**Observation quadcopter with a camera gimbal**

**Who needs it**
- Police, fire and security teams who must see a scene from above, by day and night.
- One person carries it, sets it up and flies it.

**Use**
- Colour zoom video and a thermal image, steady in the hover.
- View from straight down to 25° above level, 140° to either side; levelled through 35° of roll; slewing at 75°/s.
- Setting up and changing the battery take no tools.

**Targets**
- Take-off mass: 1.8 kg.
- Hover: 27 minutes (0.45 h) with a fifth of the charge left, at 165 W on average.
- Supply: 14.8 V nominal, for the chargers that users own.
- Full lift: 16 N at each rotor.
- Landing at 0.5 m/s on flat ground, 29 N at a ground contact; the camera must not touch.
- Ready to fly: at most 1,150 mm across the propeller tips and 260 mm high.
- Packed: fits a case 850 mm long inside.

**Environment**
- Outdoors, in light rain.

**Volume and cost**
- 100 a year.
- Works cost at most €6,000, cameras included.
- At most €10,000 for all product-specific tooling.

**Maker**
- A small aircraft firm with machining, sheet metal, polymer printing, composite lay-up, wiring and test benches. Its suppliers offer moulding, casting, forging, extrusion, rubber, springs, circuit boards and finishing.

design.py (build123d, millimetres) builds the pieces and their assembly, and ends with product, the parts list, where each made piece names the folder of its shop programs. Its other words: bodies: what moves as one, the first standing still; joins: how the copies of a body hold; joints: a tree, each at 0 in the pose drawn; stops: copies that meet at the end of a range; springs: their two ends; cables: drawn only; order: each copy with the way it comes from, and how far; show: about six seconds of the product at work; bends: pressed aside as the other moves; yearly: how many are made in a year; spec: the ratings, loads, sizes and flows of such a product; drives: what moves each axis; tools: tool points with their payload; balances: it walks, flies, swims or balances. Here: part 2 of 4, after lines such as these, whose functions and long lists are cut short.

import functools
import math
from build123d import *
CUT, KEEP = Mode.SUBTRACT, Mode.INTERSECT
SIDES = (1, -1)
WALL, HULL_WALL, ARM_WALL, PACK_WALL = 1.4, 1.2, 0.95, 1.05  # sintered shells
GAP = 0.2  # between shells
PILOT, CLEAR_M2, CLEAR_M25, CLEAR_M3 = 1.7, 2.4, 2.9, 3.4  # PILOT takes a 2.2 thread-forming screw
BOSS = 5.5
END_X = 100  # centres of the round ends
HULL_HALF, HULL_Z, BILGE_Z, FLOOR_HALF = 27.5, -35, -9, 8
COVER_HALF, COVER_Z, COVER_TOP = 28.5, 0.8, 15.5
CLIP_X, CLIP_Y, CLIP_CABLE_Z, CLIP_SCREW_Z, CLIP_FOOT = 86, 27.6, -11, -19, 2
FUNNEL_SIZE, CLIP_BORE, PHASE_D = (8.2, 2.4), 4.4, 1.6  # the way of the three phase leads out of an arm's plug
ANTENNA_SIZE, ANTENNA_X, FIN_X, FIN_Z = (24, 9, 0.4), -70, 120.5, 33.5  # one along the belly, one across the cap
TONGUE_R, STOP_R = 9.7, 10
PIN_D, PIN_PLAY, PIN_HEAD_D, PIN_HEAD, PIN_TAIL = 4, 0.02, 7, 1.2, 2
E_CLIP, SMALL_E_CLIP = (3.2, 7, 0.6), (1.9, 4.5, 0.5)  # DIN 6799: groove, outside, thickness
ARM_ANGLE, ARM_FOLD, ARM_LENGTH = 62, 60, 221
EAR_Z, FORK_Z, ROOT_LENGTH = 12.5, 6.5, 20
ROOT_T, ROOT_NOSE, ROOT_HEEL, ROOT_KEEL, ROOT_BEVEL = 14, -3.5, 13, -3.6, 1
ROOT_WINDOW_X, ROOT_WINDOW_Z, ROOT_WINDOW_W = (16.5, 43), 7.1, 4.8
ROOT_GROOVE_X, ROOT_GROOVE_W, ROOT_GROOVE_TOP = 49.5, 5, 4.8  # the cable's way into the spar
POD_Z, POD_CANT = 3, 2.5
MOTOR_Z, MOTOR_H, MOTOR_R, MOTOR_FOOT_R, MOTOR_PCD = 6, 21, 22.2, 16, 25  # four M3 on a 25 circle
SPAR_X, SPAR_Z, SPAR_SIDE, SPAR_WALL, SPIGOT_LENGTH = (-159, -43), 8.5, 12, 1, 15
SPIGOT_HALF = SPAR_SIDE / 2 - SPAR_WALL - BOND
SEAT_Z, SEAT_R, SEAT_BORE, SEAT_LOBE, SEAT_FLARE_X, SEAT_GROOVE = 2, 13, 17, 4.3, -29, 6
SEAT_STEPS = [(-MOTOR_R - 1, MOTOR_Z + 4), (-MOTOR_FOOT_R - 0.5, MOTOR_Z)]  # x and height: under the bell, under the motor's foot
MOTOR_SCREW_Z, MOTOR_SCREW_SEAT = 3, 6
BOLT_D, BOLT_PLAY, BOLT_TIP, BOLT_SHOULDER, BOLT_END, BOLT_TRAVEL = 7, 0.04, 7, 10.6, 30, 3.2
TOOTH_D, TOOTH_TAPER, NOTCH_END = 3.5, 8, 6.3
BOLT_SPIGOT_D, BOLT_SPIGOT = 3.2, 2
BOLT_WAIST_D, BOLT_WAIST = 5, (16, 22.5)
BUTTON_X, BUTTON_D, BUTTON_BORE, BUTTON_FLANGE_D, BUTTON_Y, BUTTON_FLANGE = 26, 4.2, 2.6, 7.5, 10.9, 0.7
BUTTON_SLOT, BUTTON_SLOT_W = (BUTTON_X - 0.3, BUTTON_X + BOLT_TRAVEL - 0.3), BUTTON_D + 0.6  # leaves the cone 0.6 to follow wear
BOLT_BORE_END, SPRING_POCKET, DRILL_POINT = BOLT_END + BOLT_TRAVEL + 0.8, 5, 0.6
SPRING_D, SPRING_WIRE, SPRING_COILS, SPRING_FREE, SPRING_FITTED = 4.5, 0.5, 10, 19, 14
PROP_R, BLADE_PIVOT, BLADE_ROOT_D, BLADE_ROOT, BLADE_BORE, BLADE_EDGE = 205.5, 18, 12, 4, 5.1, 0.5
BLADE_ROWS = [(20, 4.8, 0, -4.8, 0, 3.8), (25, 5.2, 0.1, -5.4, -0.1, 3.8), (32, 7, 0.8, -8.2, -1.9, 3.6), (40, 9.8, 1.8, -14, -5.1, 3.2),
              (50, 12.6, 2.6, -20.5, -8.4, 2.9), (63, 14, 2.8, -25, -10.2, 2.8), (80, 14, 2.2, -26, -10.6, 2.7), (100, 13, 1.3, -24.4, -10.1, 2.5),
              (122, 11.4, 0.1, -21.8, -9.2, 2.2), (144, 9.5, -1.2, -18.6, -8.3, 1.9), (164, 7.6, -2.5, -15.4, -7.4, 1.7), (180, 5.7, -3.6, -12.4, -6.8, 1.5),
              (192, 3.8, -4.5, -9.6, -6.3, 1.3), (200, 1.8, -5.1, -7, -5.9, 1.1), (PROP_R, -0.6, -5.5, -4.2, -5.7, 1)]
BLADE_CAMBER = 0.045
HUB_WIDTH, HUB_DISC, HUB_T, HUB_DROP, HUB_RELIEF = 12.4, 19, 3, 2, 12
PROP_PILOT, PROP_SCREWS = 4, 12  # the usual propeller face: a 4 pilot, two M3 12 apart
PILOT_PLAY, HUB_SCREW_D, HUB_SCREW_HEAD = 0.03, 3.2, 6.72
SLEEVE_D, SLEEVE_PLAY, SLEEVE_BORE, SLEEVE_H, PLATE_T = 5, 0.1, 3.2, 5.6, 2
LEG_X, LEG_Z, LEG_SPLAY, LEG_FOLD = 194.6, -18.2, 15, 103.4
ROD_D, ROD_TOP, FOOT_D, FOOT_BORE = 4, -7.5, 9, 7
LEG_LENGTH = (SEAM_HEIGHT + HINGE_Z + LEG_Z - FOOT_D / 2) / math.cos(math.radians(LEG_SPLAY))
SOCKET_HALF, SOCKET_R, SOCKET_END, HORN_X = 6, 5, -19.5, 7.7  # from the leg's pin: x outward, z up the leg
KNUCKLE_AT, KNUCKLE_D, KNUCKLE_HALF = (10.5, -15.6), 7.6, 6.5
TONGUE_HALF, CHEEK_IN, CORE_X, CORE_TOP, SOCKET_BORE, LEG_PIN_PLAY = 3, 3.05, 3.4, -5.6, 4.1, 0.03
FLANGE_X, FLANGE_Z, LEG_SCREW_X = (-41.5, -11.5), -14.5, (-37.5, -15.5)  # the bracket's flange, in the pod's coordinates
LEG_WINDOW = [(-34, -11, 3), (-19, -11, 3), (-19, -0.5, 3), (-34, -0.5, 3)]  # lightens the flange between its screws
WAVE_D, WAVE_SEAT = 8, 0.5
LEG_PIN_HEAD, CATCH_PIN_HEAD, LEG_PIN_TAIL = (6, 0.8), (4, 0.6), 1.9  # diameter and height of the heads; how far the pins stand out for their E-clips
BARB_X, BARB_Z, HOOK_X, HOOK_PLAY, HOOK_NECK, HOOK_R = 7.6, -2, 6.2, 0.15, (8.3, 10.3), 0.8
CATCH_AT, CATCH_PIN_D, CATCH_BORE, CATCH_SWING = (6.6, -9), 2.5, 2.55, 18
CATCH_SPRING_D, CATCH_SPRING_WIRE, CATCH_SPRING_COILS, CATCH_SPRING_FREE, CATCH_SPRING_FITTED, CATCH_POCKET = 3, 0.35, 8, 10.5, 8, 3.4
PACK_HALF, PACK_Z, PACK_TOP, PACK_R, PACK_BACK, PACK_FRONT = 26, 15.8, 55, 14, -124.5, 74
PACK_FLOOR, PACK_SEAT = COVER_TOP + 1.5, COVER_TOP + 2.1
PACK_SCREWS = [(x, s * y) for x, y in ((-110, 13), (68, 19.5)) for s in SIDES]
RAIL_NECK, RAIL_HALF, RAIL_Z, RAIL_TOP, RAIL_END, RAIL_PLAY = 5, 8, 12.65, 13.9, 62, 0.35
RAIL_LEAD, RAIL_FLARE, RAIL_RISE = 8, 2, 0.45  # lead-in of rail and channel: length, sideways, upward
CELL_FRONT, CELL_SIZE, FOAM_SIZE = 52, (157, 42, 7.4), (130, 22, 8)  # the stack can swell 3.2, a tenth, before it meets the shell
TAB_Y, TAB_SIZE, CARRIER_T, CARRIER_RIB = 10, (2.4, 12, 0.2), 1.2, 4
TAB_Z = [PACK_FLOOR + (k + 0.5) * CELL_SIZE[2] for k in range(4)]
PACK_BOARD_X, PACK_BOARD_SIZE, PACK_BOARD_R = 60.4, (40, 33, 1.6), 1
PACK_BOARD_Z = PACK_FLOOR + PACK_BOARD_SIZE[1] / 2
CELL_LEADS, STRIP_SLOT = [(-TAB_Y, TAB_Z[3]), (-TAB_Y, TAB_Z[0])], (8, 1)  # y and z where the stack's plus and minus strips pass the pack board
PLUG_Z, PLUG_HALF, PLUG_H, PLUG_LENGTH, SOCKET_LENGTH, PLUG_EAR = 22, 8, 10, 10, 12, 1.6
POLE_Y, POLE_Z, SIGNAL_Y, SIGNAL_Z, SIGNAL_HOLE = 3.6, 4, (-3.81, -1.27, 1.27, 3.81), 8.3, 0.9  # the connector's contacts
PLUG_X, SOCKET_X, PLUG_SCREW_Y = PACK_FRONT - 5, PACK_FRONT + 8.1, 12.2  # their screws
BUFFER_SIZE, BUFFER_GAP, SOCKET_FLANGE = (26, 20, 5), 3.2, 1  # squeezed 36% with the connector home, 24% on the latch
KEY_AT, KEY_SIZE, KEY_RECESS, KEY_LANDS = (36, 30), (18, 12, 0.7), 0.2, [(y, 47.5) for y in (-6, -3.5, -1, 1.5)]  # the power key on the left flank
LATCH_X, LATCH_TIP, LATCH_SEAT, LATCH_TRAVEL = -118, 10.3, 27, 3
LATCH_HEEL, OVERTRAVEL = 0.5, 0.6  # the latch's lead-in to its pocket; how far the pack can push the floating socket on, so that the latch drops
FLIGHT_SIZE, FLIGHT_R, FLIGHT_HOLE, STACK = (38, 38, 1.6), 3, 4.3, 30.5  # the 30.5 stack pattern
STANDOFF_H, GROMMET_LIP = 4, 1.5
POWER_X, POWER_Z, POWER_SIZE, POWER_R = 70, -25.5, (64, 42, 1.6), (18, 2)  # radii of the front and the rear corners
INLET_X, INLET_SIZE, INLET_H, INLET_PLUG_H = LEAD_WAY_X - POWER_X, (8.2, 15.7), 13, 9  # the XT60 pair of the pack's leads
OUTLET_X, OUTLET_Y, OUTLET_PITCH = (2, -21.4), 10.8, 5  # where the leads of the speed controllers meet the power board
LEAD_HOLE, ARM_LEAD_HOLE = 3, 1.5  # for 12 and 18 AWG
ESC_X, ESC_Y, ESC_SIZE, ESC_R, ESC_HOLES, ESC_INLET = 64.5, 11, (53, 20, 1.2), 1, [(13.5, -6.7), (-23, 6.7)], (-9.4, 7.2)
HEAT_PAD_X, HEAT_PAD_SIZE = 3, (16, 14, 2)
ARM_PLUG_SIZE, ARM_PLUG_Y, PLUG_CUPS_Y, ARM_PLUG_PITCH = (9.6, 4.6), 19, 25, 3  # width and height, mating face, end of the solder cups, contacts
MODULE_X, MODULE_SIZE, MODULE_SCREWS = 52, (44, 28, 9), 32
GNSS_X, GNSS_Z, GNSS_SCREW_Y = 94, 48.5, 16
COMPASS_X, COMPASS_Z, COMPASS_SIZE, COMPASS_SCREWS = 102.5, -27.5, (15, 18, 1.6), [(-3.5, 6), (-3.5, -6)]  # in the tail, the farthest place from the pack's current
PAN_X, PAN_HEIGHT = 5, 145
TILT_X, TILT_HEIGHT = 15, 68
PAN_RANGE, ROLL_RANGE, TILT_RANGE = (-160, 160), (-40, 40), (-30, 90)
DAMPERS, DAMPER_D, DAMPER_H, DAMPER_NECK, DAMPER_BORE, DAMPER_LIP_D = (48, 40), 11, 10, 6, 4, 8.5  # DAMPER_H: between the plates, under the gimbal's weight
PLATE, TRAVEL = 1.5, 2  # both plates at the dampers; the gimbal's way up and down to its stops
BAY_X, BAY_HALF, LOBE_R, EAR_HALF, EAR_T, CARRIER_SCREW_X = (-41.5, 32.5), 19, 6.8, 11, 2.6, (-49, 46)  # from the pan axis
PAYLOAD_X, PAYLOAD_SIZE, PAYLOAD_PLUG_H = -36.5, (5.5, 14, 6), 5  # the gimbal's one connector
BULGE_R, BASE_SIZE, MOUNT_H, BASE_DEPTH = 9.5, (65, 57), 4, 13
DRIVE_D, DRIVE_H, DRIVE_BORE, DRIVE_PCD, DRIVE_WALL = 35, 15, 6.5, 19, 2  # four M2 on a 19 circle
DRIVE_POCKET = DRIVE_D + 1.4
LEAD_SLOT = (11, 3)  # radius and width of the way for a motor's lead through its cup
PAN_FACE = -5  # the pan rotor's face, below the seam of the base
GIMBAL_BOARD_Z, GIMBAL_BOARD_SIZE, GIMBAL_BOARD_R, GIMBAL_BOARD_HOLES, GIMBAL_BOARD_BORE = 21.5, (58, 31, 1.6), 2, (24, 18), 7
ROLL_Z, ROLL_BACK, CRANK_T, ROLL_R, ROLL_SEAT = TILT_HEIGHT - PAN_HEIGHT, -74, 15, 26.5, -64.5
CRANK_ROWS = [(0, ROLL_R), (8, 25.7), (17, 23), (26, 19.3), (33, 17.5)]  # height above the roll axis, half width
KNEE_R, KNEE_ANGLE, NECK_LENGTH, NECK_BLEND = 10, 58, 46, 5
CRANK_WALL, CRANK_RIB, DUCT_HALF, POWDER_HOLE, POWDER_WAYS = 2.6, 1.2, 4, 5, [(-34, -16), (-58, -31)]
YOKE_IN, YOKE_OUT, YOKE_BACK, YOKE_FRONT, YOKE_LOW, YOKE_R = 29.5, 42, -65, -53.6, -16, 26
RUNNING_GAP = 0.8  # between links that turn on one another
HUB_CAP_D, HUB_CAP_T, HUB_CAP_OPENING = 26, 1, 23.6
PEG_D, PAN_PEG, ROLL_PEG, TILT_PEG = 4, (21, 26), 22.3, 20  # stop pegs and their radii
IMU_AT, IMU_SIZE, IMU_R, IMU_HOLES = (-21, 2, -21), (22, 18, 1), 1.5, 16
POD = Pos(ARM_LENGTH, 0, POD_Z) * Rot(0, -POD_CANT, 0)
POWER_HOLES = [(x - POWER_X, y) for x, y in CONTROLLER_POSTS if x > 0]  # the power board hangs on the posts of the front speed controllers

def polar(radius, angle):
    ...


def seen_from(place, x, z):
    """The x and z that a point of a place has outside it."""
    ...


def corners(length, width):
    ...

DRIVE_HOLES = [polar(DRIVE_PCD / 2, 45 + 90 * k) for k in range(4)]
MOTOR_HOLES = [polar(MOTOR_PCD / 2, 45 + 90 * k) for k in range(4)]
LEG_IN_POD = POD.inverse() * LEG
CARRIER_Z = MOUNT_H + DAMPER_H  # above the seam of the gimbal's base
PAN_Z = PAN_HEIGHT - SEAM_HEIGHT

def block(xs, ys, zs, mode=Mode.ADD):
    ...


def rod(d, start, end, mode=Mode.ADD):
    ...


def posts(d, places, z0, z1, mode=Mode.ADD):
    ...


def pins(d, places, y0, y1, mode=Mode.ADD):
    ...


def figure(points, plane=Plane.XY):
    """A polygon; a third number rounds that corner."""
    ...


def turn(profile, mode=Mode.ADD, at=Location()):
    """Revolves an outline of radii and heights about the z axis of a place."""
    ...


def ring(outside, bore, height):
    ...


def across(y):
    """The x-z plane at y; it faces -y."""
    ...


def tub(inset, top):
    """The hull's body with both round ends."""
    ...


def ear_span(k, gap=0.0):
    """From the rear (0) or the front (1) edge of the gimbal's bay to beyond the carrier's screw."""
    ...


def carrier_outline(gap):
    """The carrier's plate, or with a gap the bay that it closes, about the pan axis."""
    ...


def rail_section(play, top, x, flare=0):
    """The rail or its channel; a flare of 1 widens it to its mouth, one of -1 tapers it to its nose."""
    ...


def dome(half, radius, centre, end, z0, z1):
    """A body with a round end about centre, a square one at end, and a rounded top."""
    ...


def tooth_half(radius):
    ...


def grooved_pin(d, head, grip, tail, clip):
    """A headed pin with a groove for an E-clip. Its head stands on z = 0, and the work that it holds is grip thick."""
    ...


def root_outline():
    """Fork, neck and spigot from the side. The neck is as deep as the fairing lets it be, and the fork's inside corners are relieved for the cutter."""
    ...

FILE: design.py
def make_arm_root():
    """Fork, guide of the lock bolt, and a spigot that is bonded in the spar. Its bevels clear the fairing's corners"""
    with BuildPart() as bevelled:
        block((ROOT_NOSE, ARM_LENGTH), (-ROOT_T / 2, ROOT_T / 2), (PIN_HEAD - EAR_Z, EAR_Z - PIN_HEAD))
        chamfer(bevelled.faces().filter_by(Axis.Y).edges(), ROOT_BEVEL)
    with BuildPart() as part:
        with BuildSketch(Plane.XZ):
            add(root_outline())
            with Locations((sum(BUTTON_SLOT) / 2, 0)):
                SlotCenterToCenter(BUTTON_SLOT[1] - BUTTON_SLOT[0], BUTTON_SLOT_W, mode=CUT)
            SlotCenterPoint((sum(ROOT_WINDOW_X) / 2, ROOT_WINDOW_Z), (ROOT_WINDOW_X[1], ROOT_WINDOW_Z), ROOT_WINDOW_W, mode=CUT)
        extrude(amount=ROOT_T / 2, both=True)
        add(bevelled.part, mode=KEEP)
        with Locations(POD):
            for s in SIDES:
                block(SPAR_X, (s * SPIGOT_HALF, s * ROOT_T), (0, 2 * SPAR_Z), CUT)
        posts(ROOT_GROOVE_W, [(ROOT_GROOVE_X, 0)], -EAR_Z, ROOT_GROOVE_TOP, CUT)
        block((ROOT_GROOVE_X, ARM_LENGTH), (-ROOT_GROOVE_W / 2, ROOT_GROOVE_W / 2), (-EAR_Z, ROOT_GROOVE_TOP), CUT)
        posts(PIN_D, [(0, 0)], -EAR_Z, EAR_Z, CUT)
        r, pocket, seat = BOLT_D / 2, SPRING_POCKET / 2, BOLT_END + SPRING_FITTED - 0.15
        turn([(0, STOP_R - 1), (r, STOP_R - 1), (r, BOLT_BORE_END), (r - 0.1, BOLT_BORE_END), (r - 0.1, BOLT_BORE_END + 0.5), (pocket, BOLT_BORE_END + 0.5 + DRILL_POINT * (r - 0.1 - pocket)),
              (pocket, seat), (0, seat + DRILL_POINT * pocket)], CUT, Rot(0, 90, 0))
    return part.part


def seat_outline():
    tip, lead = SPAR_X[1] - SPIGOT_LENGTH, 0.6
    x, y = MOTOR_HOLES[1]
    side = [(tip, SPIGOT_HALF - lead), (tip + lead, SPIGOT_HALF), (SEAT_FLARE_X, SPIGOT_HALF), (x - 1.5, y + SEAT_LOBE - 0.4)]
    with BuildSketch() as sketch:
        Circle(SEAT_R)
        with Locations(*MOTOR_HOLES):
            Circle(SEAT_LOBE)
        fillet(sketch.vertices().filter_by(lambda v: abs(math.hypot(v.X, v.Y) - SEAT_R) < 0.01 and abs(v.Y) > 1), 3.2)
        add(figure([(u, -v) for u, v in side] + side[::-1]))
    return sketch.sketch


def make_motor_seat():
    """Bonded in the spar. The screws of motor and leg clamp metal only, and the cable runs in its groove"""
    tip = SPAR_X[1] - SPIGOT_LENGTH
    with BuildPart() as part:
        extrude(Pos(0, 0, SEAT_Z) * seat_outline(), SPAR_Z + SPIGOT_HALF - SEAT_Z, dir=(0, 0, 1))
        for x, z in SEAT_STEPS:
            block((x, 20), (-20, 20), (z, 20), CUT)
        block((tip, SPAR_X[1]), (-10, 10), (SEAT_Z, SPAR_Z - SPIGOT_HALF), CUT)
        block((tip, 0), (-SEAT_GROOVE / 2, SEAT_GROOVE / 2), (MOTOR_Z, 20), CUT)
        posts(SEAT_BORE, [(0, 0)], SEAT_Z, MOTOR_Z, CUT)
        posts(HUB_SCREW_D, MOTOR_HOLES, SEAT_Z, MOTOR_Z, CUT)
        posts(MOTOR_SCREW_SEAT, MOTOR_HOLES, SEAT_Z, MOTOR_SCREW_Z, CUT)
        posts(3, [(x, 0) for x in LEG_SCREW_X], SEAT_Z, MOTOR_Z, CUT)
    return part.part


def make_lock_bolt():
    """Along z, from the hinge axis. Its cone wedges into the tongue's notch. Cone and guide run in PTFE grease, so that one button frees it with 7 to 14 N."""
    r, waist, spigot = (BOLT_D - BOLT_PLAY) / 2, BOLT_WAIST_D / 2, BOLT_SPIGOT_D / 2
    with BuildPart() as part:
        turn([(0, BOLT_TIP), (TOOTH_D / 2, BOLT_TIP), (tooth_half(BOLT_SHOULDER), BOLT_SHOULDER), (r - 0.4, BOLT_SHOULDER), (r, BOLT_SHOULDER + 0.4),
              (r, BOLT_WAIST[0]), (waist, BOLT_WAIST[0]), (waist, BOLT_WAIST[1]), (r, BOLT_WAIST[1]), (r, BOLT_END), (spigot, BOLT_END), (spigot, BOLT_END + BOLT_SPIGOT), (0, BOLT_END + BOLT_SPIGOT)])
        rod(2.5, (0, -BOLT_D, BUTTON_X), (0, BOLT_D, BUTTON_X), CUT)
    return part.part


BUTTON_LENGTH = BUTTON_Y - (BOLT_D - BOLT_PLAY) / 2


def make_lock_button():
    with BuildPart() as part:
        posts(BUTTON_D, [(0, 0)], -BUTTON_LENGTH, 0)
        posts(BUTTON_FLANGE_D, [(0, 0)], -BUTTON_FLANGE, 0)
        posts(BUTTON_BORE, [(0, 0)], -BUTTON_LENGTH, 0, CUT)
    return part.part


def make_spring():
    return ring(SPRING_D, SPRING_D - 2 * SPRING_WIRE, SPRING_FITTED)


# Leg

LEG_PIN_AT = seen_from(LEG_IN_POD, 0, 0)


def under_flange(x):
    """The height of the bracket's flange above the leg's pin, x outward of it and along the leg."""
    run, rise = polar(1, LEG_SPLAY - POD_CANT)
    return (FLANGE_Z - LEG_PIN_AT[1] - x * rise) / run


def leg_bracket_outline():
    """Flange, tongue and the barb for the catch, from the side, in the pod's coordinates."""
    flank, r = LEG_PIN_AT[0] - SOCKET_R, 1.6
    heel = -SOCKET_R * math.tan(math.radians(45 + (LEG_SPLAY - POD_CANT) / 2))
    tongue = [(SOCKET_R, under_flange(SOCKET_R), r), (SOCKET_R, BARB_Z, r), (BARB_X, BARB_Z, 0), (BARB_X - 0.3, BARB_Z - 1.2, 0.5), (4.5, -SOCKET_R, 3), (heel, -SOCKET_R, SOCKET_R)]
    return figure([(flank, FLANGE_Z, r), (FLANGE_X[0], FLANGE_Z), (FLANGE_X[0], SEAT_Z), (FLANGE_X[1], SEAT_Z), (FLANGE_X[1], FLANGE_Z),
                   *[(*seen_from(LEG_IN_POD, x, z), radius) for x, z, radius in tongue]])


def make_leg_bracket():
    """Screwed under the motor's seat. Its deep flange keeps the camera off the ground in a landing, and is the leg's stop. A recess in its tongue holds the wave washer."""
    x, z = LEG_PIN_AT
    with BuildPart() as part:
        extrude(Plane.XZ * leg_bracket_outline(), SPIGOT_HALF, both=True)
        for s in SIDES:
            block(FLANGE_X, (s * TONGUE_HALF, s * SOCKET_HALF), (-40, FLANGE_Z), CUT)
        extrude(Plane.XZ * figure(LEG_WINDOW), SOCKET_HALF, both=True, mode=CUT)
        rod(PIN_D, (x, -TONGUE_HALF, z), (x, TONGUE_HALF, z), CUT)
        rod(WAVE_D + GAP, (x, -TONGUE_HALF, z), (x, WAVE_SEAT - TONGUE_HALF, z), CUT)
        with Locations(*[Plane((u, 0, FLANGE_Z), z_dir=(0, 0, -1)) for u in LEG_SCREW_X]):
            CounterSinkHole(HUB_SCREW_D / 2, HUB_SCREW_HEAD / 2, SEAT_Z - FLANGE_Z, counter_sink_angle=90)
    return part.part


def leg_socket_outline():
    return figure([(-SOCKET_R, SOCKET_END, 1), (4.1, SOCKET_END, 0.5), (4.1, -12.9, 1.6), (9.3, -11.3, 2), (9.3, -6.5, 2), (HORN_X, -3, 3.2), (HORN_X, under_flange(HORN_X), 0.5),
                   (2.4, under_flange(2.4)), (1.5, SOCKET_R), (-SOCKET_R, SOCKET_R, SOCKET_R)])


def make_leg_socket():
    """A fork round the bracket's tongue. The horns of its cheeks stop the leg against the flange, and the catch lies between them."""
    with BuildPart() as part:
        extrude(Plane.XZ * leg_socket_outline(), SOCKET_HALF, both=True)
        block((-10, 20), (-CHEEK_IN, CHEEK_IN), (CORE_TOP, 10), CUT)
        block((CORE_X, 20), (-CHEEK_IN, CHEEK_IN), (SOCKET_END, 10), CUT)
        pins(PIN_D, [(0, 0)], -SOCKET_HALF, SOCKET_HALF, CUT)
        pins(CATCH_PIN_D, [CATCH_AT], -SOCKET_HALF, SOCKET_HALF, CUT)
        posts(SOCKET_BORE, [(0, 0)], SOCKET_END, ROD_TOP, CUT)
    return part.part


def leg_catch_outline():
    """Hook, nose and tail. The nose rests on the socket's core, and the tail meets it when the knuckle is pressed."""
    (x, z), (inner, outer), face, tail = CATCH_AT, HOOK_NECK, BARB_Z + HOOK_PLAY, 9
    run, rise = polar(1, CATCH_SWING)
    with BuildSketch() as sketch:
        add(figure([(HOOK_X, face), (inner, face, HOOK_R), (inner, -4.2, 1.6), (5.5, -6.2), (CORE_X, -6.6), (CORE_X, -7.2), (CORE_X + 0.2, z - 0.5),
                    (x + (CORE_X - x + tail * rise) / run, z - tail), (KNUCKLE_AT[0] - 1.6, -19), KNUCKLE_AT, (12.9, -12.7), (outer - 0.5, -9.8, 3.2), (outer, -5), (outer, 0.9, 1), (inner, 0.9), (HOOK_X, face + 0.4)]))
        with Locations(KNUCKLE_AT):
            Circle(KNUCKLE_D / 2)
    return sketch.sketch


def make_leg_catch():
    """Its hook stands over its pin, so a load draws it shut: 2.5 N m on the leg is 360 N. 4 N on the knuckle frees the leg, and the bevel latches it again."""
    with BuildPart() as part:
        extrude(Plane.XZ * leg_catch_outline(), TONGUE_HALF, both=True)
        pins(KNUCKLE_D, [KNUCKLE_AT], -KNUCKLE_HALF, KNUCKLE_HALF)
        pins(CATCH_BORE, [CATCH_AT], -TONGUE_HALF, TONGUE_HALF, CUT)
        rod(CATCH_POCKET, (CORE_X, 0, KNUCKLE_AT[1]), (CORE_X + CATCH_SPRING_FITTED, 0, KNUCKLE_AT[1]), CUT)
    return part.part


def make_leg_pin():
    """A running fit in cheeks and tongue alike, kept by its head and an E-clip."""
    return grooved_pin(PIN_D - LEG_PIN_PLAY, LEG_PIN_HEAD, 2 * SOCKET_HALF, LEG_PIN_TAIL, E_CLIP)


def make_catch_pin():
    return grooved_pin(CATCH_PIN_D - LEG_PIN_PLAY, CATCH_PIN_HEAD, 2 * SOCKET_HALF, LEG_PIN_TAIL, SMALL_E_CLIP)


def make_catch_spring():
    return ring(CATCH_SPRING_D, CATCH_SPRING_D - 2 * CATCH_SPRING_WIRE, CATCH_SPRING_FITTED)


def make_leg_rod():
    with BuildPart() as part:
        posts(ROD_D, [(0, 0)], -LEG_LENGTH - 1, ROD_TOP)
    return part.part


def make_foot():
    with BuildPart() as part:
        Sphere(FOOT_D / 2)
        posts(5.6, [(0, 0)], 0, FOOT_BORE - 1)
        posts(ROD_D + 0.05, [(0, 0)], -1, FOOT_BORE, CUT)
    return part.part


# Rotor


def make_motor_stator():
    with BuildPart() as part:
        turn([(4.5, 0), (16, 0), (16, 4), (6, 4), (6, 14.5), (4.5, 14.5), (4.5, 10.5), (3.5, 10.5), (3.5, 5.5), (4.5, 5.5)])
        posts(3, MOTOR_HOLES, 0, 4, CUT)
    return part.part


def make_motor_winding():
    with BuildPart() as part:
        with BuildSketch(Plane.XY.offset(5.5)):
            Circle(10.5)
            with PolarLocations(14.5, 18):
                Rectangle(9.6, 3.2)
            Circle(6, mode=CUT)
        extrude(amount=8)
    return part.part


def make_motor_bearing():
    return ring(9, 4.04, 4)


def make_motor_bell():
    with BuildPart() as part:
        turn([(0, 0.6), (2.8, 0.6), (2.8, 1.4), (2, 1.4), (2, 15.4), (8.5, 15.4), (8.5, 16.9), (19.9, 14), (19.9, 4.6), (MOTOR_R, 4.6), (MOTOR_R, 15), (MOTOR_R - 0.8, 15.6),
              (8.5, 18.9), (8.5, MOTOR_H), (PROP_PILOT / 2, MOTOR_H), (PROP_PILOT / 2, MOTOR_H + 2.8), (0, MOTOR_H + 2.8)])
        with BuildSketch(Plane.XY.offset(13.5)):
            Circle(19.6)
            Circle(9, mode=CUT)
            with PolarLocations(14, 6):
                Rectangle(14, 3, mode=CUT)
        extrude(amount=8, mode=CUT)
        posts(3, [(0, s * PROP_SCREWS / 2) for s in SIDES], 16, MOTOR_H, CUT)
    return part.part


BLADE_PIVOTS = [(s * BLADE_PIVOT, 0) for s in SIDES]
HUB_SCREWS = [(0, s * PROP_SCREWS / 2) for s in SIDES]


def hub_outline():
    with BuildSketch() as sketch:
        SlotCenterToCenter(2 * BLADE_PIVOT, HUB_WIDTH)
        Circle(HUB_DISC / 2 + 1)
        fillet(sketch.vertices().filter_by(lambda v: 1 < abs(v.X) < HUB_DISC / 2 and abs(v.Y) > 1), 3.5)
    return sketch.sketch


def make_prop_hub():
    with BuildPart() as part:
        extrude(Pos(0, 0, -HUB_DROP) * hub_outline(), HUB_DROP + HUB_T, dir=(0, 0, 1))
        block((-HUB_RELIEF, HUB_RELIEF), (-12, 12), (-HUB_DROP, 0), CUT)
        posts(3, BLADE_PIVOTS, -HUB_DROP, HUB_T, CUT)
        posts(PROP_PILOT + PILOT_PLAY, [(0, 0)], 0, HUB_T, CUT)
        with Locations(*[(x, y, HUB_T) for x, y in HUB_SCREWS]):
            CounterSinkHole(HUB_SCREW_D / 2, HUB_SCREW_HEAD / 2, counter_sink_angle=90)
    return part.part


def make_prop_plate():
    """Its waist lets the hub's screws pass, so that a balanced rotor goes on and off as one."""
    with BuildPart() as part:
        with BuildSketch():
            SlotCenterToCenter(2 * BLADE_PIVOT, HUB_WIDTH)
            with Locations(*HUB_SCREWS):
                Circle(HUB_SCREW_HEAD / 2 + 0.3, mode=CUT)
            with Locations(*BLADE_PIVOTS):
                Circle(1.6, mode=CUT)
        extrude(amount=PLATE_T)
    return part.part


def make_blade_sleeve():
    return ring(SLEEVE_D - SLEEVE_PLAY, SLEEVE_BORE, SLEEVE_H)


def camber_line(row, hand):
    """Points y, z of a blade's mean line from its leading edge back, each with half the thickness there."""
    radius, y0, z0, y1, z1, thick = row
    rise = BLADE_CAMBER * max(y0 - y1 - 10, 0)
    swell = ((0, 0), (0.1, 0.66), (0.3, 1), (0.55, 0.84), (0.8, 0.42), (1, 0))
    return [(hand * (y0 + (y1 - y0) * u), z0 + (z1 - z0) * u + 4 * rise * u * (1 - u), (BLADE_EDGE + (thick - BLADE_EDGE) * f) / 2) for u, f in swell]


def blade_section(row, hand):
    line, steps = camber_line(row, hand), [0, 0.1, 0.3, 0.55, 0.8, 1]
    upper, lower = ([Vector(row[0] - BLADE_PIVOT, y, z + s * half) for y, z, half in line] for s in SIDES)
    return Face(Wire([Edge.make_spline(upper, parameters=steps), Edge.make_line(upper[-1], lower[-1]), Edge.make_spline(lower, parameters=steps), Edge.make_line(lower[0], upper[0])]))


def make_blade(hand=1):
    """A stock blade of pressed carbon, sold in matched pairs."""
    with BuildPart() as part:
        loft([blade_section(row, hand) for row in BLADE_ROWS])
        posts(BLADE_ROOT_D, [(0, 0)], -BLADE_ROOT / 2, BLADE_ROOT / 2)
        posts(BLADE_BORE, [(0, 0)], -BLADE_ROOT, BLADE_ROOT, CUT)
    return part.part


def make_anticlockwise_blade():
    return make_blade(1)


def make_clockwise_blade():
    return make_blade(-1)


# Pack


KEY = Plane((KEY_AT[0], PACK_HALF - KEY_RECESS, KEY_AT[1]), (1, 0, 0), (0, 1, 0)).location

def make_pack_shell():
    centre, inner, tower = PACK_BACK + PACK_HALF, PACK_HALF - PACK_WALL, LATCH_SEAT + LATCH_TRAVEL + 2.3
    with BuildPart() as room:
        add(dome(inner, PACK_R - PACK_WALL, centre, PACK_FRONT - PACK_WALL, PACK_Z - 1, PACK_TOP - PACK_WALL))
        # Screw bosses and the latch's tower
        posts(BOSS, PACK_SCREWS, PACK_SEAT + WALL, PACK_TOP, CUT)
        block((PACK_BACK, LATCH_X + 4.7), (-7.7, 7.7), (PACK_FLOOR, tower + WALL), CUT)
        posts(SPRING_D + 3.4, [(LATCH_X, 0)], LATCH_SEAT, PACK_TOP, CUT)
    with BuildPart() as part:
        add(dome(PACK_HALF, PACK_R, centre, PACK_FRONT, PACK_Z, PACK_TOP))
        add(room.part, mode=CUT)
        posts(PILOT, PACK_SCREWS, PACK_SEAT, PACK_SEAT + 8, CUT)
        block((LATCH_X - 3.3, LATCH_X + 3.3), (-6.3, 6.3), (PACK_Z, tower), CUT)
        block((PACK_BACK - 1, LATCH_X), (-2.8, 2.8), (PACK_Z, LATCH_SEAT + 1 + LATCH_TRAVEL), CUT)
        posts(SPRING_D + 0.5, [(LATCH_X, 0)], LATCH_SEAT, LATCH_SEAT + SPRING_FITTED, CUT)
        block((PACK_FRONT - 2, PACK_FRONT), (-PLUG_HALF - 0.3, PLUG_HALF + 0.3), (PACK_Z, PLUG_Z + PLUG_H + 0.3), CUT)
        # The power key's recess; the key covers the hole for its leads
        with Locations(KEY):
            add(slab((KEY_SIZE[0] + 2 * GAP, KEY_SIZE[1] + 2 * GAP, KEY_SIZE[2]), 2 + GAP), mode=CUT)
            posts(3, [(0, 0)], -PACK_WALL, 0, CUT)
    return part.part


def make_pack_base():
    """Floor of the pack, which lies on the cover, with the tapered rail, the board's slots and the plug's pad"""
    centre, half, front = PACK_BACK + PACK_HALF, PACK_HALF - PACK_WALL - GAP, PACK_FRONT - PACK_WALL - GAP
    with BuildPart() as part:
        posts(2 * half, [(centre, 0)], COVER_TOP, PACK_FLOOR)
        block((centre, front), (-half, half), (COVER_TOP, PACK_FLOOR))
        loft([rail_section(0, COVER_TOP, x, flare) for x, flare in ((-END_X, 0), (RAIL_END - RAIL_LEAD, 0), (RAIL_END, -1))], ruled=True)
        block((-END_X + 2, RAIL_END - RAIL_LEAD - 1), (-RAIL_NECK + WALL, RAIL_NECK - WALL), (RAIL_Z, COVER_TOP), CUT)
        posts(7, PACK_SCREWS, COVER_TOP, PACK_SEAT + WALL)
        posts(4.6, PACK_SCREWS, COVER_TOP, PACK_SEAT, CUT)
        posts(CLEAR_M2, PACK_SCREWS, COVER_TOP, PACK_SEAT + WALL, CUT)
        block((PLUG_X - 3.5, front), (-15.2, 15.2), (PACK_FLOOR, PLUG_Z))
        block((PLUG_X, PACK_FRONT), (-PLUG_HALF, PLUG_HALF), (COVER_TOP, PLUG_Z))
        posts(PILOT, [(PLUG_X, s * PLUG_SCREW_Y) for s in SIDES], PLUG_Z - 5.6, PLUG_Z, CUT)
        width, _, thick = PACK_BOARD_SIZE
        for s in SIDES:
            block((PACK_BOARD_X - 1.6, PACK_BOARD_X + thick + 1.6), (s * (width / 2 - 1), s * (width / 2 + 1.6)), (PACK_FLOOR, PACK_FLOOR + 20))
        block((PACK_BOARD_X - GAP, PACK_BOARD_X + thick + GAP), (-width / 2 - GAP, width / 2 + GAP), (PACK_FLOOR, PACK_TOP), CUT)
        block((LATCH_X - 3.3, LATCH_X + 3.3), (-4.3, 4.3), (COVER_TOP, PACK_FLOOR), CUT)
    return part.part


def make_pack_latch():
    """Pushed up by its red tab. The bevel rides over the tail as the pack slides home, and the chamfer on its heel leads it into the pocket."""
    with BuildPart() as part:
        extrude(figure([(-3, LATCH_TIP + LATCH_HEEL), (LATCH_HEEL - 3, LATCH_TIP), (-2.2, LATCH_TIP), (3, LATCH_TIP + 2.7), (3, PACK_FLOOR), (-3, PACK_FLOOR)], Plane.XZ), 4, both=True)
        block((-3, 3), (-6, 6), (PACK_FLOOR, LATCH_SEAT + 2))
        face = PACK_BACK - LATCH_X - 0.3
        block((face, 0), (-2.5, 2.5), (21, LATCH_SEAT + 1))
        extrude(figure([(face, 20), (face, 37), (face - 3, 37, 1.2), (face - 3, 20, 1.2)], Plane.XZ), 3, both=True)
        posts(SPRING_D + 0.3, [(0, 0)], LATCH_SEAT, LATCH_SEAT + 2, CUT)
    return part.part


def slab(size, radius, holes=(), hole=0.0):
    with BuildPart() as part:
        with BuildSketch():
            RectangleRounded(size[0], size[1], radius)
            if holes:
                with Locations(*holes):
                    Circle(hole / 2, mode=CUT)
        extrude(amount=size[2])
    return part.part


def make_cell():
    with BuildPart() as part:
        add(slab(CELL_SIZE, 3))
        with Locations(*[((CELL_SIZE[0] + TAB_SIZE[0]) / 2, s * TAB_Y, CELL_SIZE[2] / 2) for s in SIDES]):
            Box(*TAB_SIZE)
    return part.part


def make_cell_pad():
    return slab(FOAM_SIZE, 3)


def make_tab_carrier():
    """Insulates the cells' ends. Its ribs part the three links and the two poles, and its slots let the upper tabs rise as the stack swells"""
    half, top, face = CELL_SIZE[1] / 2 - 2, PACK_FLOOR + 4 * CELL_SIZE[2], CELL_FRONT + CARRIER_T
    with BuildPart() as part:
        block((CELL_FRONT, face), (-half, half), (PACK_FLOOR, top))
        block((face, face + CARRIER_RIB), (-CARRIER_T / 2, CARRIER_T / 2), (PACK_FLOOR, top))
        for k, s in ((1, -1), (2, 1), (3, -1)):
            z = PACK_FLOOR + k * CELL_SIZE[2] + 1
            block((face, face + CARRIER_RIB), (0, s * half), (z - CARRIER_T / 2, z + CARRIER_T / 2))
        for k, z in enumerate(TAB_Z):
            for s in SIDES:
                block((CELL_FRONT, face), (s * (TAB_Y - TAB_SIZE[1] / 2 - 0.5), s * (TAB_Y + TAB_SIZE[1] / 2 + 0.5)), (z - 0.5, z + 0.7 + 0.6 * k), CUT)
    return part.part


def make_cell_thermistor():
    return slab((10, 4, 0.6), 1)


def make_power_key():
    with BuildPart() as part:
        add(slab(KEY_SIZE, 2))
        posts(8, [(-3, 0)], KEY_SIZE[2], KEY_SIZE[2] + 0.4)
        posts(2, [(5.5, 0)], KEY_SIZE[2], KEY_SIZE[2] + 0.2)
    return part.part


def make_pack_buffer():
    """A frame of closed-cell sponge rubber on the socket's flange. It seals the connector's mating plane, and keeps the pack against its latch with about 12 N"""
    with BuildPart() as part:
        add(slab(BUFFER_SIZE, 2))
        block((-PLUG_HALF - GAP, PLUG_HALF + GAP), (-PLUG_H / 2 - GAP, PLUG_H / 2 + GAP), (0, BUFFER_SIZE[2]), CUT)
    return part.part


def contacts():
    """Places of the connector's two poles and four signal contacts, facing +x, each with its diameter, length and lead-in."""
    return ([(Pos(0, s * POLE_Y, POLE_Z) * Rot(0, 90, 0), 3.5, 7, 0.8) for s in SIDES] + [(Pos(0, y, SIGNAL_Z) * Rot(0, 90, 0), 1, 4, 0.3) for y in SIGNAL_Y])


def make_pack_plug():
    """The pack's half of the connector, soldered in the pack board. It mates at x = 0 and faces +x."""
    x, tail = PLUG_X - PACK_FRONT, PACK_BOARD_X - PACK_FRONT - 0.5
    with BuildPart() as part:
        block((-PLUG_LENGTH, 0), (-PLUG_HALF, PLUG_HALF), (0, PLUG_H))
        block((x - 3, x + 3), (-15.2, 15.2), (0, PLUG_EAR))
        posts(CLEAR_M2, [(x, s * PLUG_SCREW_Y) for s in SIDES], 0, PLUG_EAR, CUT)
        for at, d, length, lead in contacts():
            r = d / 2 + 0.05
            turn([(0, 0), (r + lead, 0), (r, -lead), (r, -length - 1), (0, -length - 1)], CUT, at)
            with Locations(at):
                posts((LEAD_HOLE if d > 1 else SIGNAL_HOLE) - 0.1, [(0, 0)], tail, -PLUG_LENGTH)
    return part.part


def make_pack_socket():
    """The aircraft's half, with a flange for the buffer. It floats 0.6 each way on two grommets, so that the rail, not the contacts, carries the pack."""
    x = PACK_FRONT - SOCKET_X
    with BuildPart() as part:
        block((-SOCKET_LENGTH, 0), (-PLUG_HALF, PLUG_HALF), (0, PLUG_H))
        block((-SOCKET_LENGTH, -BUFFER_GAP), (-16.6, 16.6), (0, PLUG_EAR))
        with Locations(Plane((-BUFFER_GAP, 0, PLUG_H / 2), (0, 1, 0), (-1, 0, 0))):
            add(slab((*BUFFER_SIZE[:2], SOCKET_FLANGE), 2))
        posts(5.6, [(x, s * PLUG_SCREW_Y) for s in SIDES], 0, PLUG_EAR, CUT)
        for at, d, length, lead in contacts():
            turn([(0, 0), (d / 2, 0), (d / 2, length - lead), (d / 2 - lead, length), (0, length)], at=at)
    return part.part


EYELET_H = 2 * GROMMET_LIP + PLUG_EAR + 0.2


def make_socket_eyelet():
    with BuildPart() as part:
        turn([(1.15, 0), (1.55, 0), (1.55, EYELET_H - 0.3), (3, EYELET_H - 0.3), (3, EYELET_H), (1.15, EYELET_H)])
    return part.part


# Boards and bought modules


def make_pack_board():
    with BuildPart() as part:
        add(slab(PACK_BOARD_SIZE, PACK_BOARD_R))
        with BuildSketch():
            with Locations(*[(y, z - PACK_BOARD_Z) for y, z in CELL_LEADS]):
                SlotOverall(*STRIP_SLOT)
            with Locations(*[(s * POLE_Y, PLUG_Z + POLE_Z - PACK_BOARD_Z) for s in SIDES]):
                Circle(LEAD_HOLE / 2)
            with Locations(*[(y, PLUG_Z + SIGNAL_Z - PACK_BOARD_Z) for y in SIGNAL_Y]):
                Circle(SIGNAL_HOLE / 2)
        extrude(amount=PACK_BOARD_SIZE[2], mode=CUT)
    return part.part


def make_power_board():
    """Hangs under the front speed controllers. Their leads come through it, and are soldered on its free underside."""
    x, y, (front, rear) = POWER_SIZE[0] / 2, POWER_SIZE[1] / 2, POWER_R
    with BuildPart() as part:
        extrude(figure([(x, y, front), (-x, y, rear), (-x, -y, rear), (x, -y, front)]), POWER_SIZE[2], dir=(0, 0, 1))
        posts(CLEAR_M25, POWER_HOLES, 0, POWER_SIZE[2], CUT)
        posts(LEAD_HOLE, [(INLET_X, s * POLE_Y) for s in SIDES], 0, POWER_SIZE[2], CUT)
        posts(ARM_LEAD_HOLE, [(x, s * OUTLET_Y + a * OUTLET_PITCH / 2) for x in OUTLET_X for s in SIDES for a in SIDES], 0, POWER_SIZE[2], CUT)
    return part.part


def inlet_section(inset, z):
    """XT60: two corners are cut off as its key."""
    x, y = INLET_SIZE[0] / 2 - inset, INLET_SIZE[1] / 2 - inset
    return figure([(x, y), (-x, y), (-x, 2.4 - y), (2.4 - x, -y), (x - 2.4, -y), (x, 2.4 - y)], Plane.XY.offset(z))


def make_power_socket():
    poles = [(0, s * POLE_Y) for s in SIDES]
    with BuildPart() as part:
        extrude(inlet_section(0, 0), INLET_H, dir=(0, 0, 1))
        extrude(inlet_section(0.8, INLET_H), 7.5, dir=(0, 0, -1), mode=CUT)
        posts(3.5, poles, 0, INLET_H - 1)
        posts(LEAD_HOLE - 0.1, poles, -POWER_SIZE[2] - 1.2, 0)
    return part.part


def make_power_plug():
    with BuildPart() as part:
        extrude(inlet_section(0, 0), INLET_PLUG_H, dir=(0, 0, 1))
        extrude(inlet_section(0.9, 0), 7.3, dir=(0, 0, -1))
        posts(3.6, [(0, s * POLE_Y) for s in SIDES], -7.3, 0, CUT)
    return part.part


def make_flight_board():
    return slab(FLIGHT_SIZE, FLIGHT_R, corners(STACK, STACK), FLIGHT_HOLE)


PHASE_HOLES = [(CLIP_X - ESC_X + k * ARM_PLUG_PITCH, 0) for k in (-1, 0, 1)]


def make_speed_controller():
    """Hangs under the deck, its bridge against the heat pad."""
    with BuildPart() as part:
        add(slab(ESC_SIZE, ESC_R, ESC_HOLES, CLEAR_M25))
        posts(ARM_LEAD_HOLE, PHASE_HOLES, 0, ESC_SIZE[2], CUT)
    return part.part


def make_heat_pad():
    return slab(HEAT_PAD_SIZE, 1)


def arm_connector(start, end):
    """A half of an arm's connector, along y. One corner is cut off as its key."""
    x, z = ARM_PLUG_SIZE[0] / 2, ARM_PLUG_SIZE[1] / 2
    with BuildPart() as part:
        extrude(figure([(-x, -z, 1.8), (x - 1.5, -z), (x, 1.5 - z), (x, z, 1.8), (-x, z, 1.8)], across(start)), end - start, dir=(0, 1, 0))
    return part.part


def make_arm_socket():
    """Soldered under a speed controller, facing the nearer side."""
    places, pins_y = [(k * ARM_PLUG_PITCH, 0) for k in (-1, 0, 1)], ESC_Y - ARM_PLUG_Y
    with BuildPart() as part:
        add(arm_connector(pins_y - 2, 0))
        posts(ARM_LEAD_HOLE - 0.1, [(x, pins_y) for x, _ in places], 0, ARM_PLUG_SIZE[1] / 2 + ESC_SIZE[2] + 0.3)
        pins(2.1, places, -6, 0, CUT)
    return part.part


def make_arm_plug():
    """Its solder cups lie deep in a shroud, whose rim takes the clip. Silicone in the shroud takes the pull off the joints."""
    with BuildPart() as part:
        add(arm_connector(0, CLIP_Y - ARM_PLUG_Y))
        with BuildSketch(across(PLUG_CUPS_Y - ARM_PLUG_Y)):
            SlotOverall(*FUNNEL_SIZE)
        extrude(amount=PLUG_CUPS_Y - CLIP_Y, mode=CUT)
        for k in (-1, 0, 1):
            turn([(0, 0), (1, 0), (1, 5), (0.5, 5.5), (0, 5.5)], at=Pos(k * ARM_PLUG_PITCH, 0) * Rot(90, 0, 0))
    return part.part


def make_gimbal_board():
    with BuildPart() as part:
        add(slab(GIMBAL_BOARD_SIZE, GIMBAL_BOARD_R, corners(*GIMBAL_BOARD_HOLES), CLEAR_M2))
        posts(GIMBAL_BOARD_BORE, [(0, 0)], 0, GIMBAL_BOARD_SIZE[2], CUT)
    return part.part


def make_inertial_board():
    return slab(IMU_SIZE, IMU_R, [(s * IMU_HOLES / 2, 0) for s in SIDES], CLEAR_M2)


def make_grommet(waist=FLIGHT_HOLE, flange=6.4):
    lip, top, r, rim = GROMMET_LIP, GROMMET_LIP + FLIGHT_SIZE[2], waist / 2, flange / 2
    with BuildPart() as part:
        turn([(1.55, 0), (rim, 0), (rim, lip), (r, lip), (r, top), (rim, top), (rim, top + lip), (1.55, top + lip)])
    return part.part


MODULE_HOLES = [(s * MODULE_SCREWS / 2, 0) for s in SIDES]


def module(fins):
    length, width, height = MODULE_SIZE
    with BuildPart() as part:
        add(slab(MODULE_SIZE, 2))
        with GridLocations(0, width / (fins + 1), 1, fins):
            block((-length / 2 + 4, length / 2 - 4), (-1, 1), (height - 2, height), CUT)
        posts(2.5, MODULE_HOLES, 0, 5, CUT)
    return part.part


def make_radio():
    return module(6)


def make_video_encoder():
    return module(4)


def make_receiver():
    with BuildPart() as part:
        add(slab((26, 38, 1.6), 2, [(0, s * GNSS_SCREW_Y) for s in SIDES], CLEAR_M2))
        with Locations((0, 0, 1.6)):
            add(slab((25, 25, 4), 2.5))
        block((-8, 8), (-6, 6), (-2.5, 0))
    return part.part


def make_compass():
    with BuildPart() as part:
        add(slab(COMPASS_SIZE, 1.5, COMPASS_SCREWS, CLEAR_M2))
        block((3, 6), (-1.5, 1.5), (COMPASS_SIZE[2], COMPASS_SIZE[2] + 1))
        block((-7, -3), (-3, 3), (COMPASS_SIZE[2], COMPASS_SIZE[2] + 2.9))
    return part.part


def make_antenna():
    return slab(ANTENNA_SIZE, 1)


# Gimbal


def make_damper():
    r, neck, bore, lip, middle = DAMPER_D / 2, DAMPER_NECK / 2, DAMPER_BORE / 2, DAMPER_LIP_D / 2, DAMPER_H / 2
    outside = [(bore, -2 * PLATE), (lip - 0.8, -2 * PLATE), (lip, -PLATE), (neck, -PLATE), (neck, 0), (lip, 0), (lip, 1), (neck + 0.6, 1.2)]
    inside = [(bore, 1.3)]
    top = lambda points: [(x, DAMPER_H - z) for x, z in reversed(points)]
    with BuildPart() as part:
        with BuildSketch(Plane.XZ):
            with BuildLine():
                Polyline(*inside, *outside)
                ThreePointArc(outside[-1], (r, middle), top(outside)[0])
                Polyline(*top(outside), *top(inside))
                ThreePointArc(top(inside)[0], (r - 0.8, middle), inside[0])
            make_face()
        revolve(axis=Axis.Z)
    return part.part


KEEPER_TOP, KEEPER_CAP_T = DAMPER_H + 2 * PLATE + TRAVEL, 1.2


def make_keeper_pin():
    """Sits tight in a damper's lower neck and passes free through the upper one. Its cap snaps over the split tip; it ends the gimbal's way down, and holds it if the rubber tears."""
    head, r, barb = -2 * PLATE, DAMPER_BORE / 2 + 0.03, KEEPER_TOP + KEEPER_CAP_T
    with BuildPart() as part:
        turn([(0, head - 0.8), (3.5, head - 0.8), (3.5, head), (r, head), (r, 0), (1.3, 1), (1.3, KEEPER_TOP), (1, KEEPER_TOP), (1, barb), (1.5, barb), (1.5, barb + 0.5), (0.8, barb + 1.6), (0, barb + 1.6)])
        block((-0.5, 0.5), (-2, 2), (KEEPER_TOP - 4, barb + 2), CUT)
    return part.part


def make_keeper_cap():
    return ring(7, 2.1, KEEPER_CAP_T)


def make_gimbal_carrier():
    """Closes the hull's bay and carries the gimbal on its dampers. Two screws and one plug free the whole; a straight driver reaches both with the pan at 90 degrees"""
    belly, top = HULL_Z - PAN_Z, CARRIER_Z + PLATE
    opening = (GIMBAL_BOARD_HOLES[0] + 10, GIMBAL_BOARD_HOLES[1] + 10)
    with BuildPart() as ends:
        for k, way in enumerate((1, -1)):
            edge, end = BAY_X[k] + 0.3 * way, ear_span(k)[1] - PAN_X
            block((edge, edge + 1.6 * way), (2.3 - BAY_HALF, BAY_HALF - 2.3), (belly, CARRIER_Z))
            block((edge, end), (-EAR_HALF, EAR_HALF), (belly, belly + EAR_T))
            for s in SIDES:
                extrude(figure([(edge, belly + 1), (edge + 1.6 * way, belly + 1), (edge + 10 * way, CARRIER_Z), (edge, CARRIER_Z)], across(s * 9)), 0.7, both=True)
        add(Pos(-PAN_X, 0, -PAN_Z) * tub(0, 0), mode=KEEP)
    with BuildPart() as part:
        extrude(Pos(0, 0, CARRIER_Z) * carrier_outline(0), PLATE, dir=(0, 0, 1))
        add(ends.part)
        for s in SIDES:
            block((BAY_X[0] + 2.3, BAY_X[1] - 2.3), (s * (opening[1] / 2 - 1), s * (opening[1] / 2 + 1)), (CARRIER_Z, top + 1.5))
            block((-opening[0] / 2, opening[0] / 2), (s * opening[1] / 2, s * (BAY_HALF - 0.3)), (CARRIER_Z, top + 1.5))
        with Locations((PAYLOAD_X, 0, top)):
            add(slab((PAYLOAD_SIZE[0] + 2.6, PAYLOAD_SIZE[1] + 2.6, 2), 1))
            add(slab((PAYLOAD_SIZE[0] + 0.3, PAYLOAD_SIZE[1] + 0.3, 2), 0.3), mode=CUT)
        with Locations((0, 0, CARRIER_Z)):
            add(slab((*opening, 5), 5), mode=CUT)
        posts(DAMPER_NECK, corners(*DAMPERS), CARRIER_Z, top, CUT)
        with Locations(*[Plane((x, 0, belly), z_dir=(0, 0, -1)) for x in CARRIER_SCREW_X]):
            CounterSinkHole(CLEAR_M3 / 2, HUB_SCREW_HEAD / 2, EAR_T, counter_sink_angle=90)
    return part.part


def make_payload_socket():
    with BuildPart() as part:
        add(slab(PAYLOAD_SIZE, 0.5))
        block((-1.7, 1.7), (-5.6, 5.6), (1.5, PAYLOAD_SIZE[2]), CUT)
    return part.part


def make_payload_plug():
    with BuildPart() as part:
        add(slab((*PAYLOAD_SIZE[:2], PAYLOAD_PLUG_H), 0.5))
        block((-1.6, 1.6), (-5.5, 5.5), (-4.3, 0))
    return part.part


def make_gimbal_stator():
    r, bore = DRIVE_D / 2, DRIVE_BORE / 2
    with BuildPart() as part:
        turn([(bore + 1, 0), (r - 0.5, 0), (r, 0.5), (r, 4.5), (7.5, 4.5), (7.5, 5.2), (r - 2.6, 5.2), (r - 2.6, 10.4), (bore + 1, 10.4)])
        posts(2, DRIVE_HOLES, 0, 4, CUT)
    return part.part


def make_gimbal_rotor():
    r, bore = DRIVE_D / 2, DRIVE_BORE / 2
    with BuildPart() as part:
        turn([(bore, 0.5), (bore + 0.96, 0.5), (bore + 0.96, 10.45), (r - 2.2, 10.45 + 0.4), (r - 2.2, 4.9), (r, 4.9), (r, DRIVE_H - 0.5), (r - 0.5, DRIVE_H), (bore, DRIVE_H)])
        posts(2, DRIVE_HOLES, DRIVE_H - 3.7, DRIVE_H, CUT)
    return part.part


def peg_angle(radius):
    """How much of a circle a stop peg takes up on either side, with a degree to spare."""
    return math.degrees(PEG_D / 2 / radius) + 1


def peg_slot(plane, radius, start, sweep, wall=0.0):
    """A stop peg runs clear of both flanks, and meets the slot's ends just beyond the axis's range"""
    with BuildSketch(plane) as sketch:
        with BuildLine() as path:
            CenterArc((0, 0), radius, start, sweep)
        SlotArc(path.wire(), PEG_D + 2 * (RUNNING_GAP + wall))
    return sketch.sketch


def make_gimbal_mount():
    """The fixed plate of the base. Its cup holds the pan motor and carries the gimbal board."""
    seat, places = PAN_FACE + DRIVE_H, corners(*DAMPERS)
    top, cup = seat + DRIVE_WALL, DRIVE_POCKET / 2 + 1.2
    with BuildPart() as part:
        add(slab((*BASE_SIZE, MOUNT_H), BULGE_R))
        chamfer(part.faces().sort_by(Axis.Z)[-1].edges(), 0.8)
        with BuildSketch():
            RectangleRounded(BASE_SIZE[0] - 2 * WALL, BASE_SIZE[1] - 2 * WALL, BULGE_R - WALL)
        extrude(amount=MOUNT_H - PLATE, mode=CUT)
        # Cup, posts and the pan stop
        turn([(0, 0), (cup, 0), (cup, top - 2), (cup - 2, top), (0, top)])
        free = PAN_RANGE[1] + peg_angle(PAN_PEG[0])
        extrude(figure([polar(cup - 1, free), polar(27, free), polar(27, -free), polar(cup - 1, -free)]), MOUNT_H - 1, dir=(0, 0, 1))
        posts(5, corners(*GIMBAL_BOARD_HOLES), seat, GIMBAL_BOARD_Z)
        posts(PILOT, corners(*GIMBAL_BOARD_HOLES), GIMBAL_BOARD_Z - 6.5, GIMBAL_BOARD_Z, CUT)
        turn([(0, 0), (DRIVE_POCKET / 2, 0), (DRIVE_POCKET / 2, seat - 2.5), (DRIVE_D / 2 + 0.1, seat - 1.5), (DRIVE_D / 2 + 0.1, seat), (0, seat)], CUT)
        posts(12, [(0, 0)], seat, top, CUT)
        posts(CLEAR_M2, DRIVE_HOLES, seat, top, CUT)
        posts(DAMPER_NECK, places, 0, MOUNT_H, CUT)
    return part.part


def crank_section(rise, half, inset, part_of=None):
    back, front, half = ROLL_BACK + inset, ROLL_BACK + CRANK_T - inset, half - inset
    side = [(front, half, 3.5 - inset), (back, half, 5.5 - inset)]
    other = [(back, 0), (front, 0)] if part_of else [(x, -y, r) for x, y, r in reversed(side)]
    return figure(side + other, Plane.XY.offset(ROLL_Z + rise))


def crank_body(inset, wall=0.0):
    """From the round roll housing up through the knee and the neck into the turning half of the base. Post, knee and neck are inset by wall."""
    rise, half = CRANK_ROWS[-1]
    knee = Axis((ROLL_BACK + CRANK_T + KNEE_R, 0, ROLL_Z + rise), (0, 1, 0))
    across_neck, along_neck = polar(1, KNEE_ANGLE)
    with BuildPart() as base:
        with BuildSketch(Plane.XY.offset(-RUNNING_GAP - inset)):
            RectangleRounded(BASE_SIZE[0] - 2 * inset, BASE_SIZE[1] - 2 * inset, BULGE_R - inset)
        with BuildSketch(Plane.XY.offset(-5.5 + inset / 2)):
            RectangleRounded(BASE_SIZE[0] - 2 * inset, BASE_SIZE[1] - 2 * inset, BULGE_R - inset)
        with BuildSketch(Plane.XY.offset(inset - BASE_DEPTH)):
            RectangleRounded(47 - inset, 47 - inset, BULGE_R - inset)
        loft(ruled=True)
    with BuildPart() as part:
        revolve(crank_section(*CRANK_ROWS[0], inset, "half"), Axis((0, 0, ROLL_Z), (-1, 0, 0)), 180)
        loft([crank_section(*row, wall if k > 1 else inset) for k, row in enumerate(CRANK_ROWS)])
        revolve(crank_section(rise, half, wall), knee, KNEE_ANGLE)
        extrude(crank_section(rise, half, wall).rotate(knee, KNEE_ANGLE), NECK_LENGTH, dir=(along_neck, 0, across_neck))
        block((-60, 40), (-30, 30), (-3, 20), CUT)
        add(base.part)
        if not inset:
            fillet([e for e in part.edges() if abs(e.center().Z + BASE_DEPTH) < 0.01 and e.center().X < 0 and abs(e.center().Y) < half], NECK_BLEND)
    return part.part


def make_crank():
    """Under yoke and camera it gives 0.04 mm/N, and its first modes lie at 35 and 40 Hz with the pan motor held."""
    floor, roll = PAN_FACE - DRIVE_WALL, Plane((ROLL_SEAT, 0, ROLL_Z), (0, 1, 0), (1, 0, 0))
    back, stop = ROLL_BACK - ROLL_SEAT, (ROLL_PEG, 90 + ROLL_RANGE[0], ROLL_RANGE[1] - ROLL_RANGE[0])
    # A ring ties each motor's cup to the far wall, and the two webs of the cables' duct run from ring to ring
    with BuildPart() as ribs:
        for at, depth in ((Location(), BASE_DEPTH), (roll.location, -back)):
            with Locations(at * Pos(0, 0, -depth)):
                add(ring(DRIVE_POCKET + 2.4, DRIVE_POCKET - 1, depth))
        block((ROLL_BACK, -13), (-DUCT_HALF - CRANK_RIB, DUCT_HALF + CRANK_RIB), (ROLL_Z + 14, 0))
        block((-30, -12), (-CRANK_ROWS[-1][1], CRANK_ROWS[-1][1]), (-25, 0))
        block((ROLL_BACK, 0), (-DUCT_HALF, DUCT_HALF), (ROLL_Z, floor + 1), CUT)
        pins(POWDER_HOLE, POWDER_WAYS, -DUCT_HALF - CRANK_RIB, DUCT_HALF + CRANK_RIB, CUT)
    with BuildPart() as room:
        add(crank_body(HULL_WALL, CRANK_WALL))
        add(ribs.part, mode=CUT)
        # Motor cups, the web under the stop peg, the cap's ledge, and the walls of the stop's slot and the finger notches
        posts(DRIVE_POCKET + 2.4, [(0, 0)], floor, 0, CUT)
        block((DRIVE_POCKET / 2, PAN_PEG[1]), (-PEG_D / 2, PEG_D / 2), (floor, 0), CUT)
        with Locations(roll):
            posts(DRIVE_POCKET + 2.4, [(0, 0)], -DRIVE_WALL, 8, CUT)
            posts(HUB_CAP_D + 3, [(0, 0)], back, back + HUB_CAP_T + 1.1, CUT)
        extrude(peg_slot(roll.offset(3 - CRANK_RIB), *stop, CRANK_RIB), 4, dir=(1, 0, 0), mode=CUT)
        for s in SIDES:
            rod(18.6, (0, s * 20.6, -12.4), (0, s * 30, -12.4), CUT)
    with BuildPart() as part:
        add(crank_body(0))
        add(room.part, mode=CUT)
        for s in SIDES:
            rod(16, (0, s * 22, -12.4), (0, s * 30, -12.4), CUT)
        posts(DRIVE_POCKET, [(0, 0)], PAN_FACE, 0, CUT)
        posts(10, [(0, 0)], floor, PAN_FACE, CUT)
        posts(CLEAR_M2, DRIVE_HOLES, floor, PAN_FACE, CUT)
        posts(4.6, DRIVE_HOLES, -BASE_DEPTH, floor, CUT)
        posts(POWDER_HOLE, corners(*DAMPERS), -RUNNING_GAP - HULL_WALL, 0, CUT)
        block(PAN_PEG, (-PEG_D / 2, PEG_D / 2), (-1, MOUNT_H - PLATE - 0.5))
        with Locations(roll):
            posts(DRIVE_POCKET, [(0, 0)], 0, 8, CUT)
            posts(12, [(0, 0)], -DRIVE_WALL, 0, CUT)
            block((-LEAD_SLOT[1] / 2, LEAD_SLOT[1] / 2), (0, LEAD_SLOT[0]), (-DRIVE_WALL, 0), CUT)
            posts(CLEAR_M2, DRIVE_HOLES, -DRIVE_WALL, 0, CUT)
            posts(HUB_CAP_D + 0.4, [(0, 0)], back, back + HUB_CAP_T, CUT)
            posts(HUB_CAP_OPENING, [(0, 0)], back, -DRIVE_WALL - 1, CUT)
        extrude(peg_slot(roll.offset(3), *stop), 4, dir=(1, 0, 0), mode=CUT)
    return part.part


def yoke_body(inset):
    """A band bent to a U, with a round boss at each end and a hub at the back."""
    inner, outer, back, front = YOKE_IN + inset, YOKE_OUT - inset, YOKE_BACK + inset, YOKE_FRONT - inset
    low, r = YOKE_LOW + inset, YOKE_R - inset
    side = [(30, outer), (back, outer, 18 - inset)]
    hollow = [(front, inner, 8 + inset), (30, inner)]
    flip = lambda points: [(p[0], -p[1], *p[2:]) for p in reversed(points)]
    with BuildPart() as part:
        with BuildSketch(Plane.XZ) as profile:
            Circle(r)
            Polygon((YOKE_BACK - 5, low), (0, low), (0, r), (YOKE_BACK - 5, r), align=None)
            fillet(profile.vertices().sort_by_distance((-20, low, 0))[0], 14 + inset)
        extrude(amount=YOKE_OUT + 1, both=True)
        extrude(figure(side + flip(side) + flip(hollow) + hollow, Plane.XY.offset(-30)), 60, dir=(0, 0, 1), mode=KEEP)
        if not inset:
            skin = [f for f in part.faces() if abs(f.center().Y) > outer - 0.01 or f.center().X < back + 0.01]
            fillet([e for f in skin for e in f.edges() if not (e.geom_type == GeomType.LINE and abs(e.tangent_at().Z) > 0.99)], 2.5)
        hub, face = YOKE_R - 0.6 - inset, PAN_X + ROLL_BACK + CRANK_T - TILT_X + RUNNING_GAP + inset
        turn([(0, face), (hub, face, 0.2 if inset else 1), (hub, front, 0.2 if inset else 1.5), (0, front)], at=Rot(0, 90, 0))
    return part.part
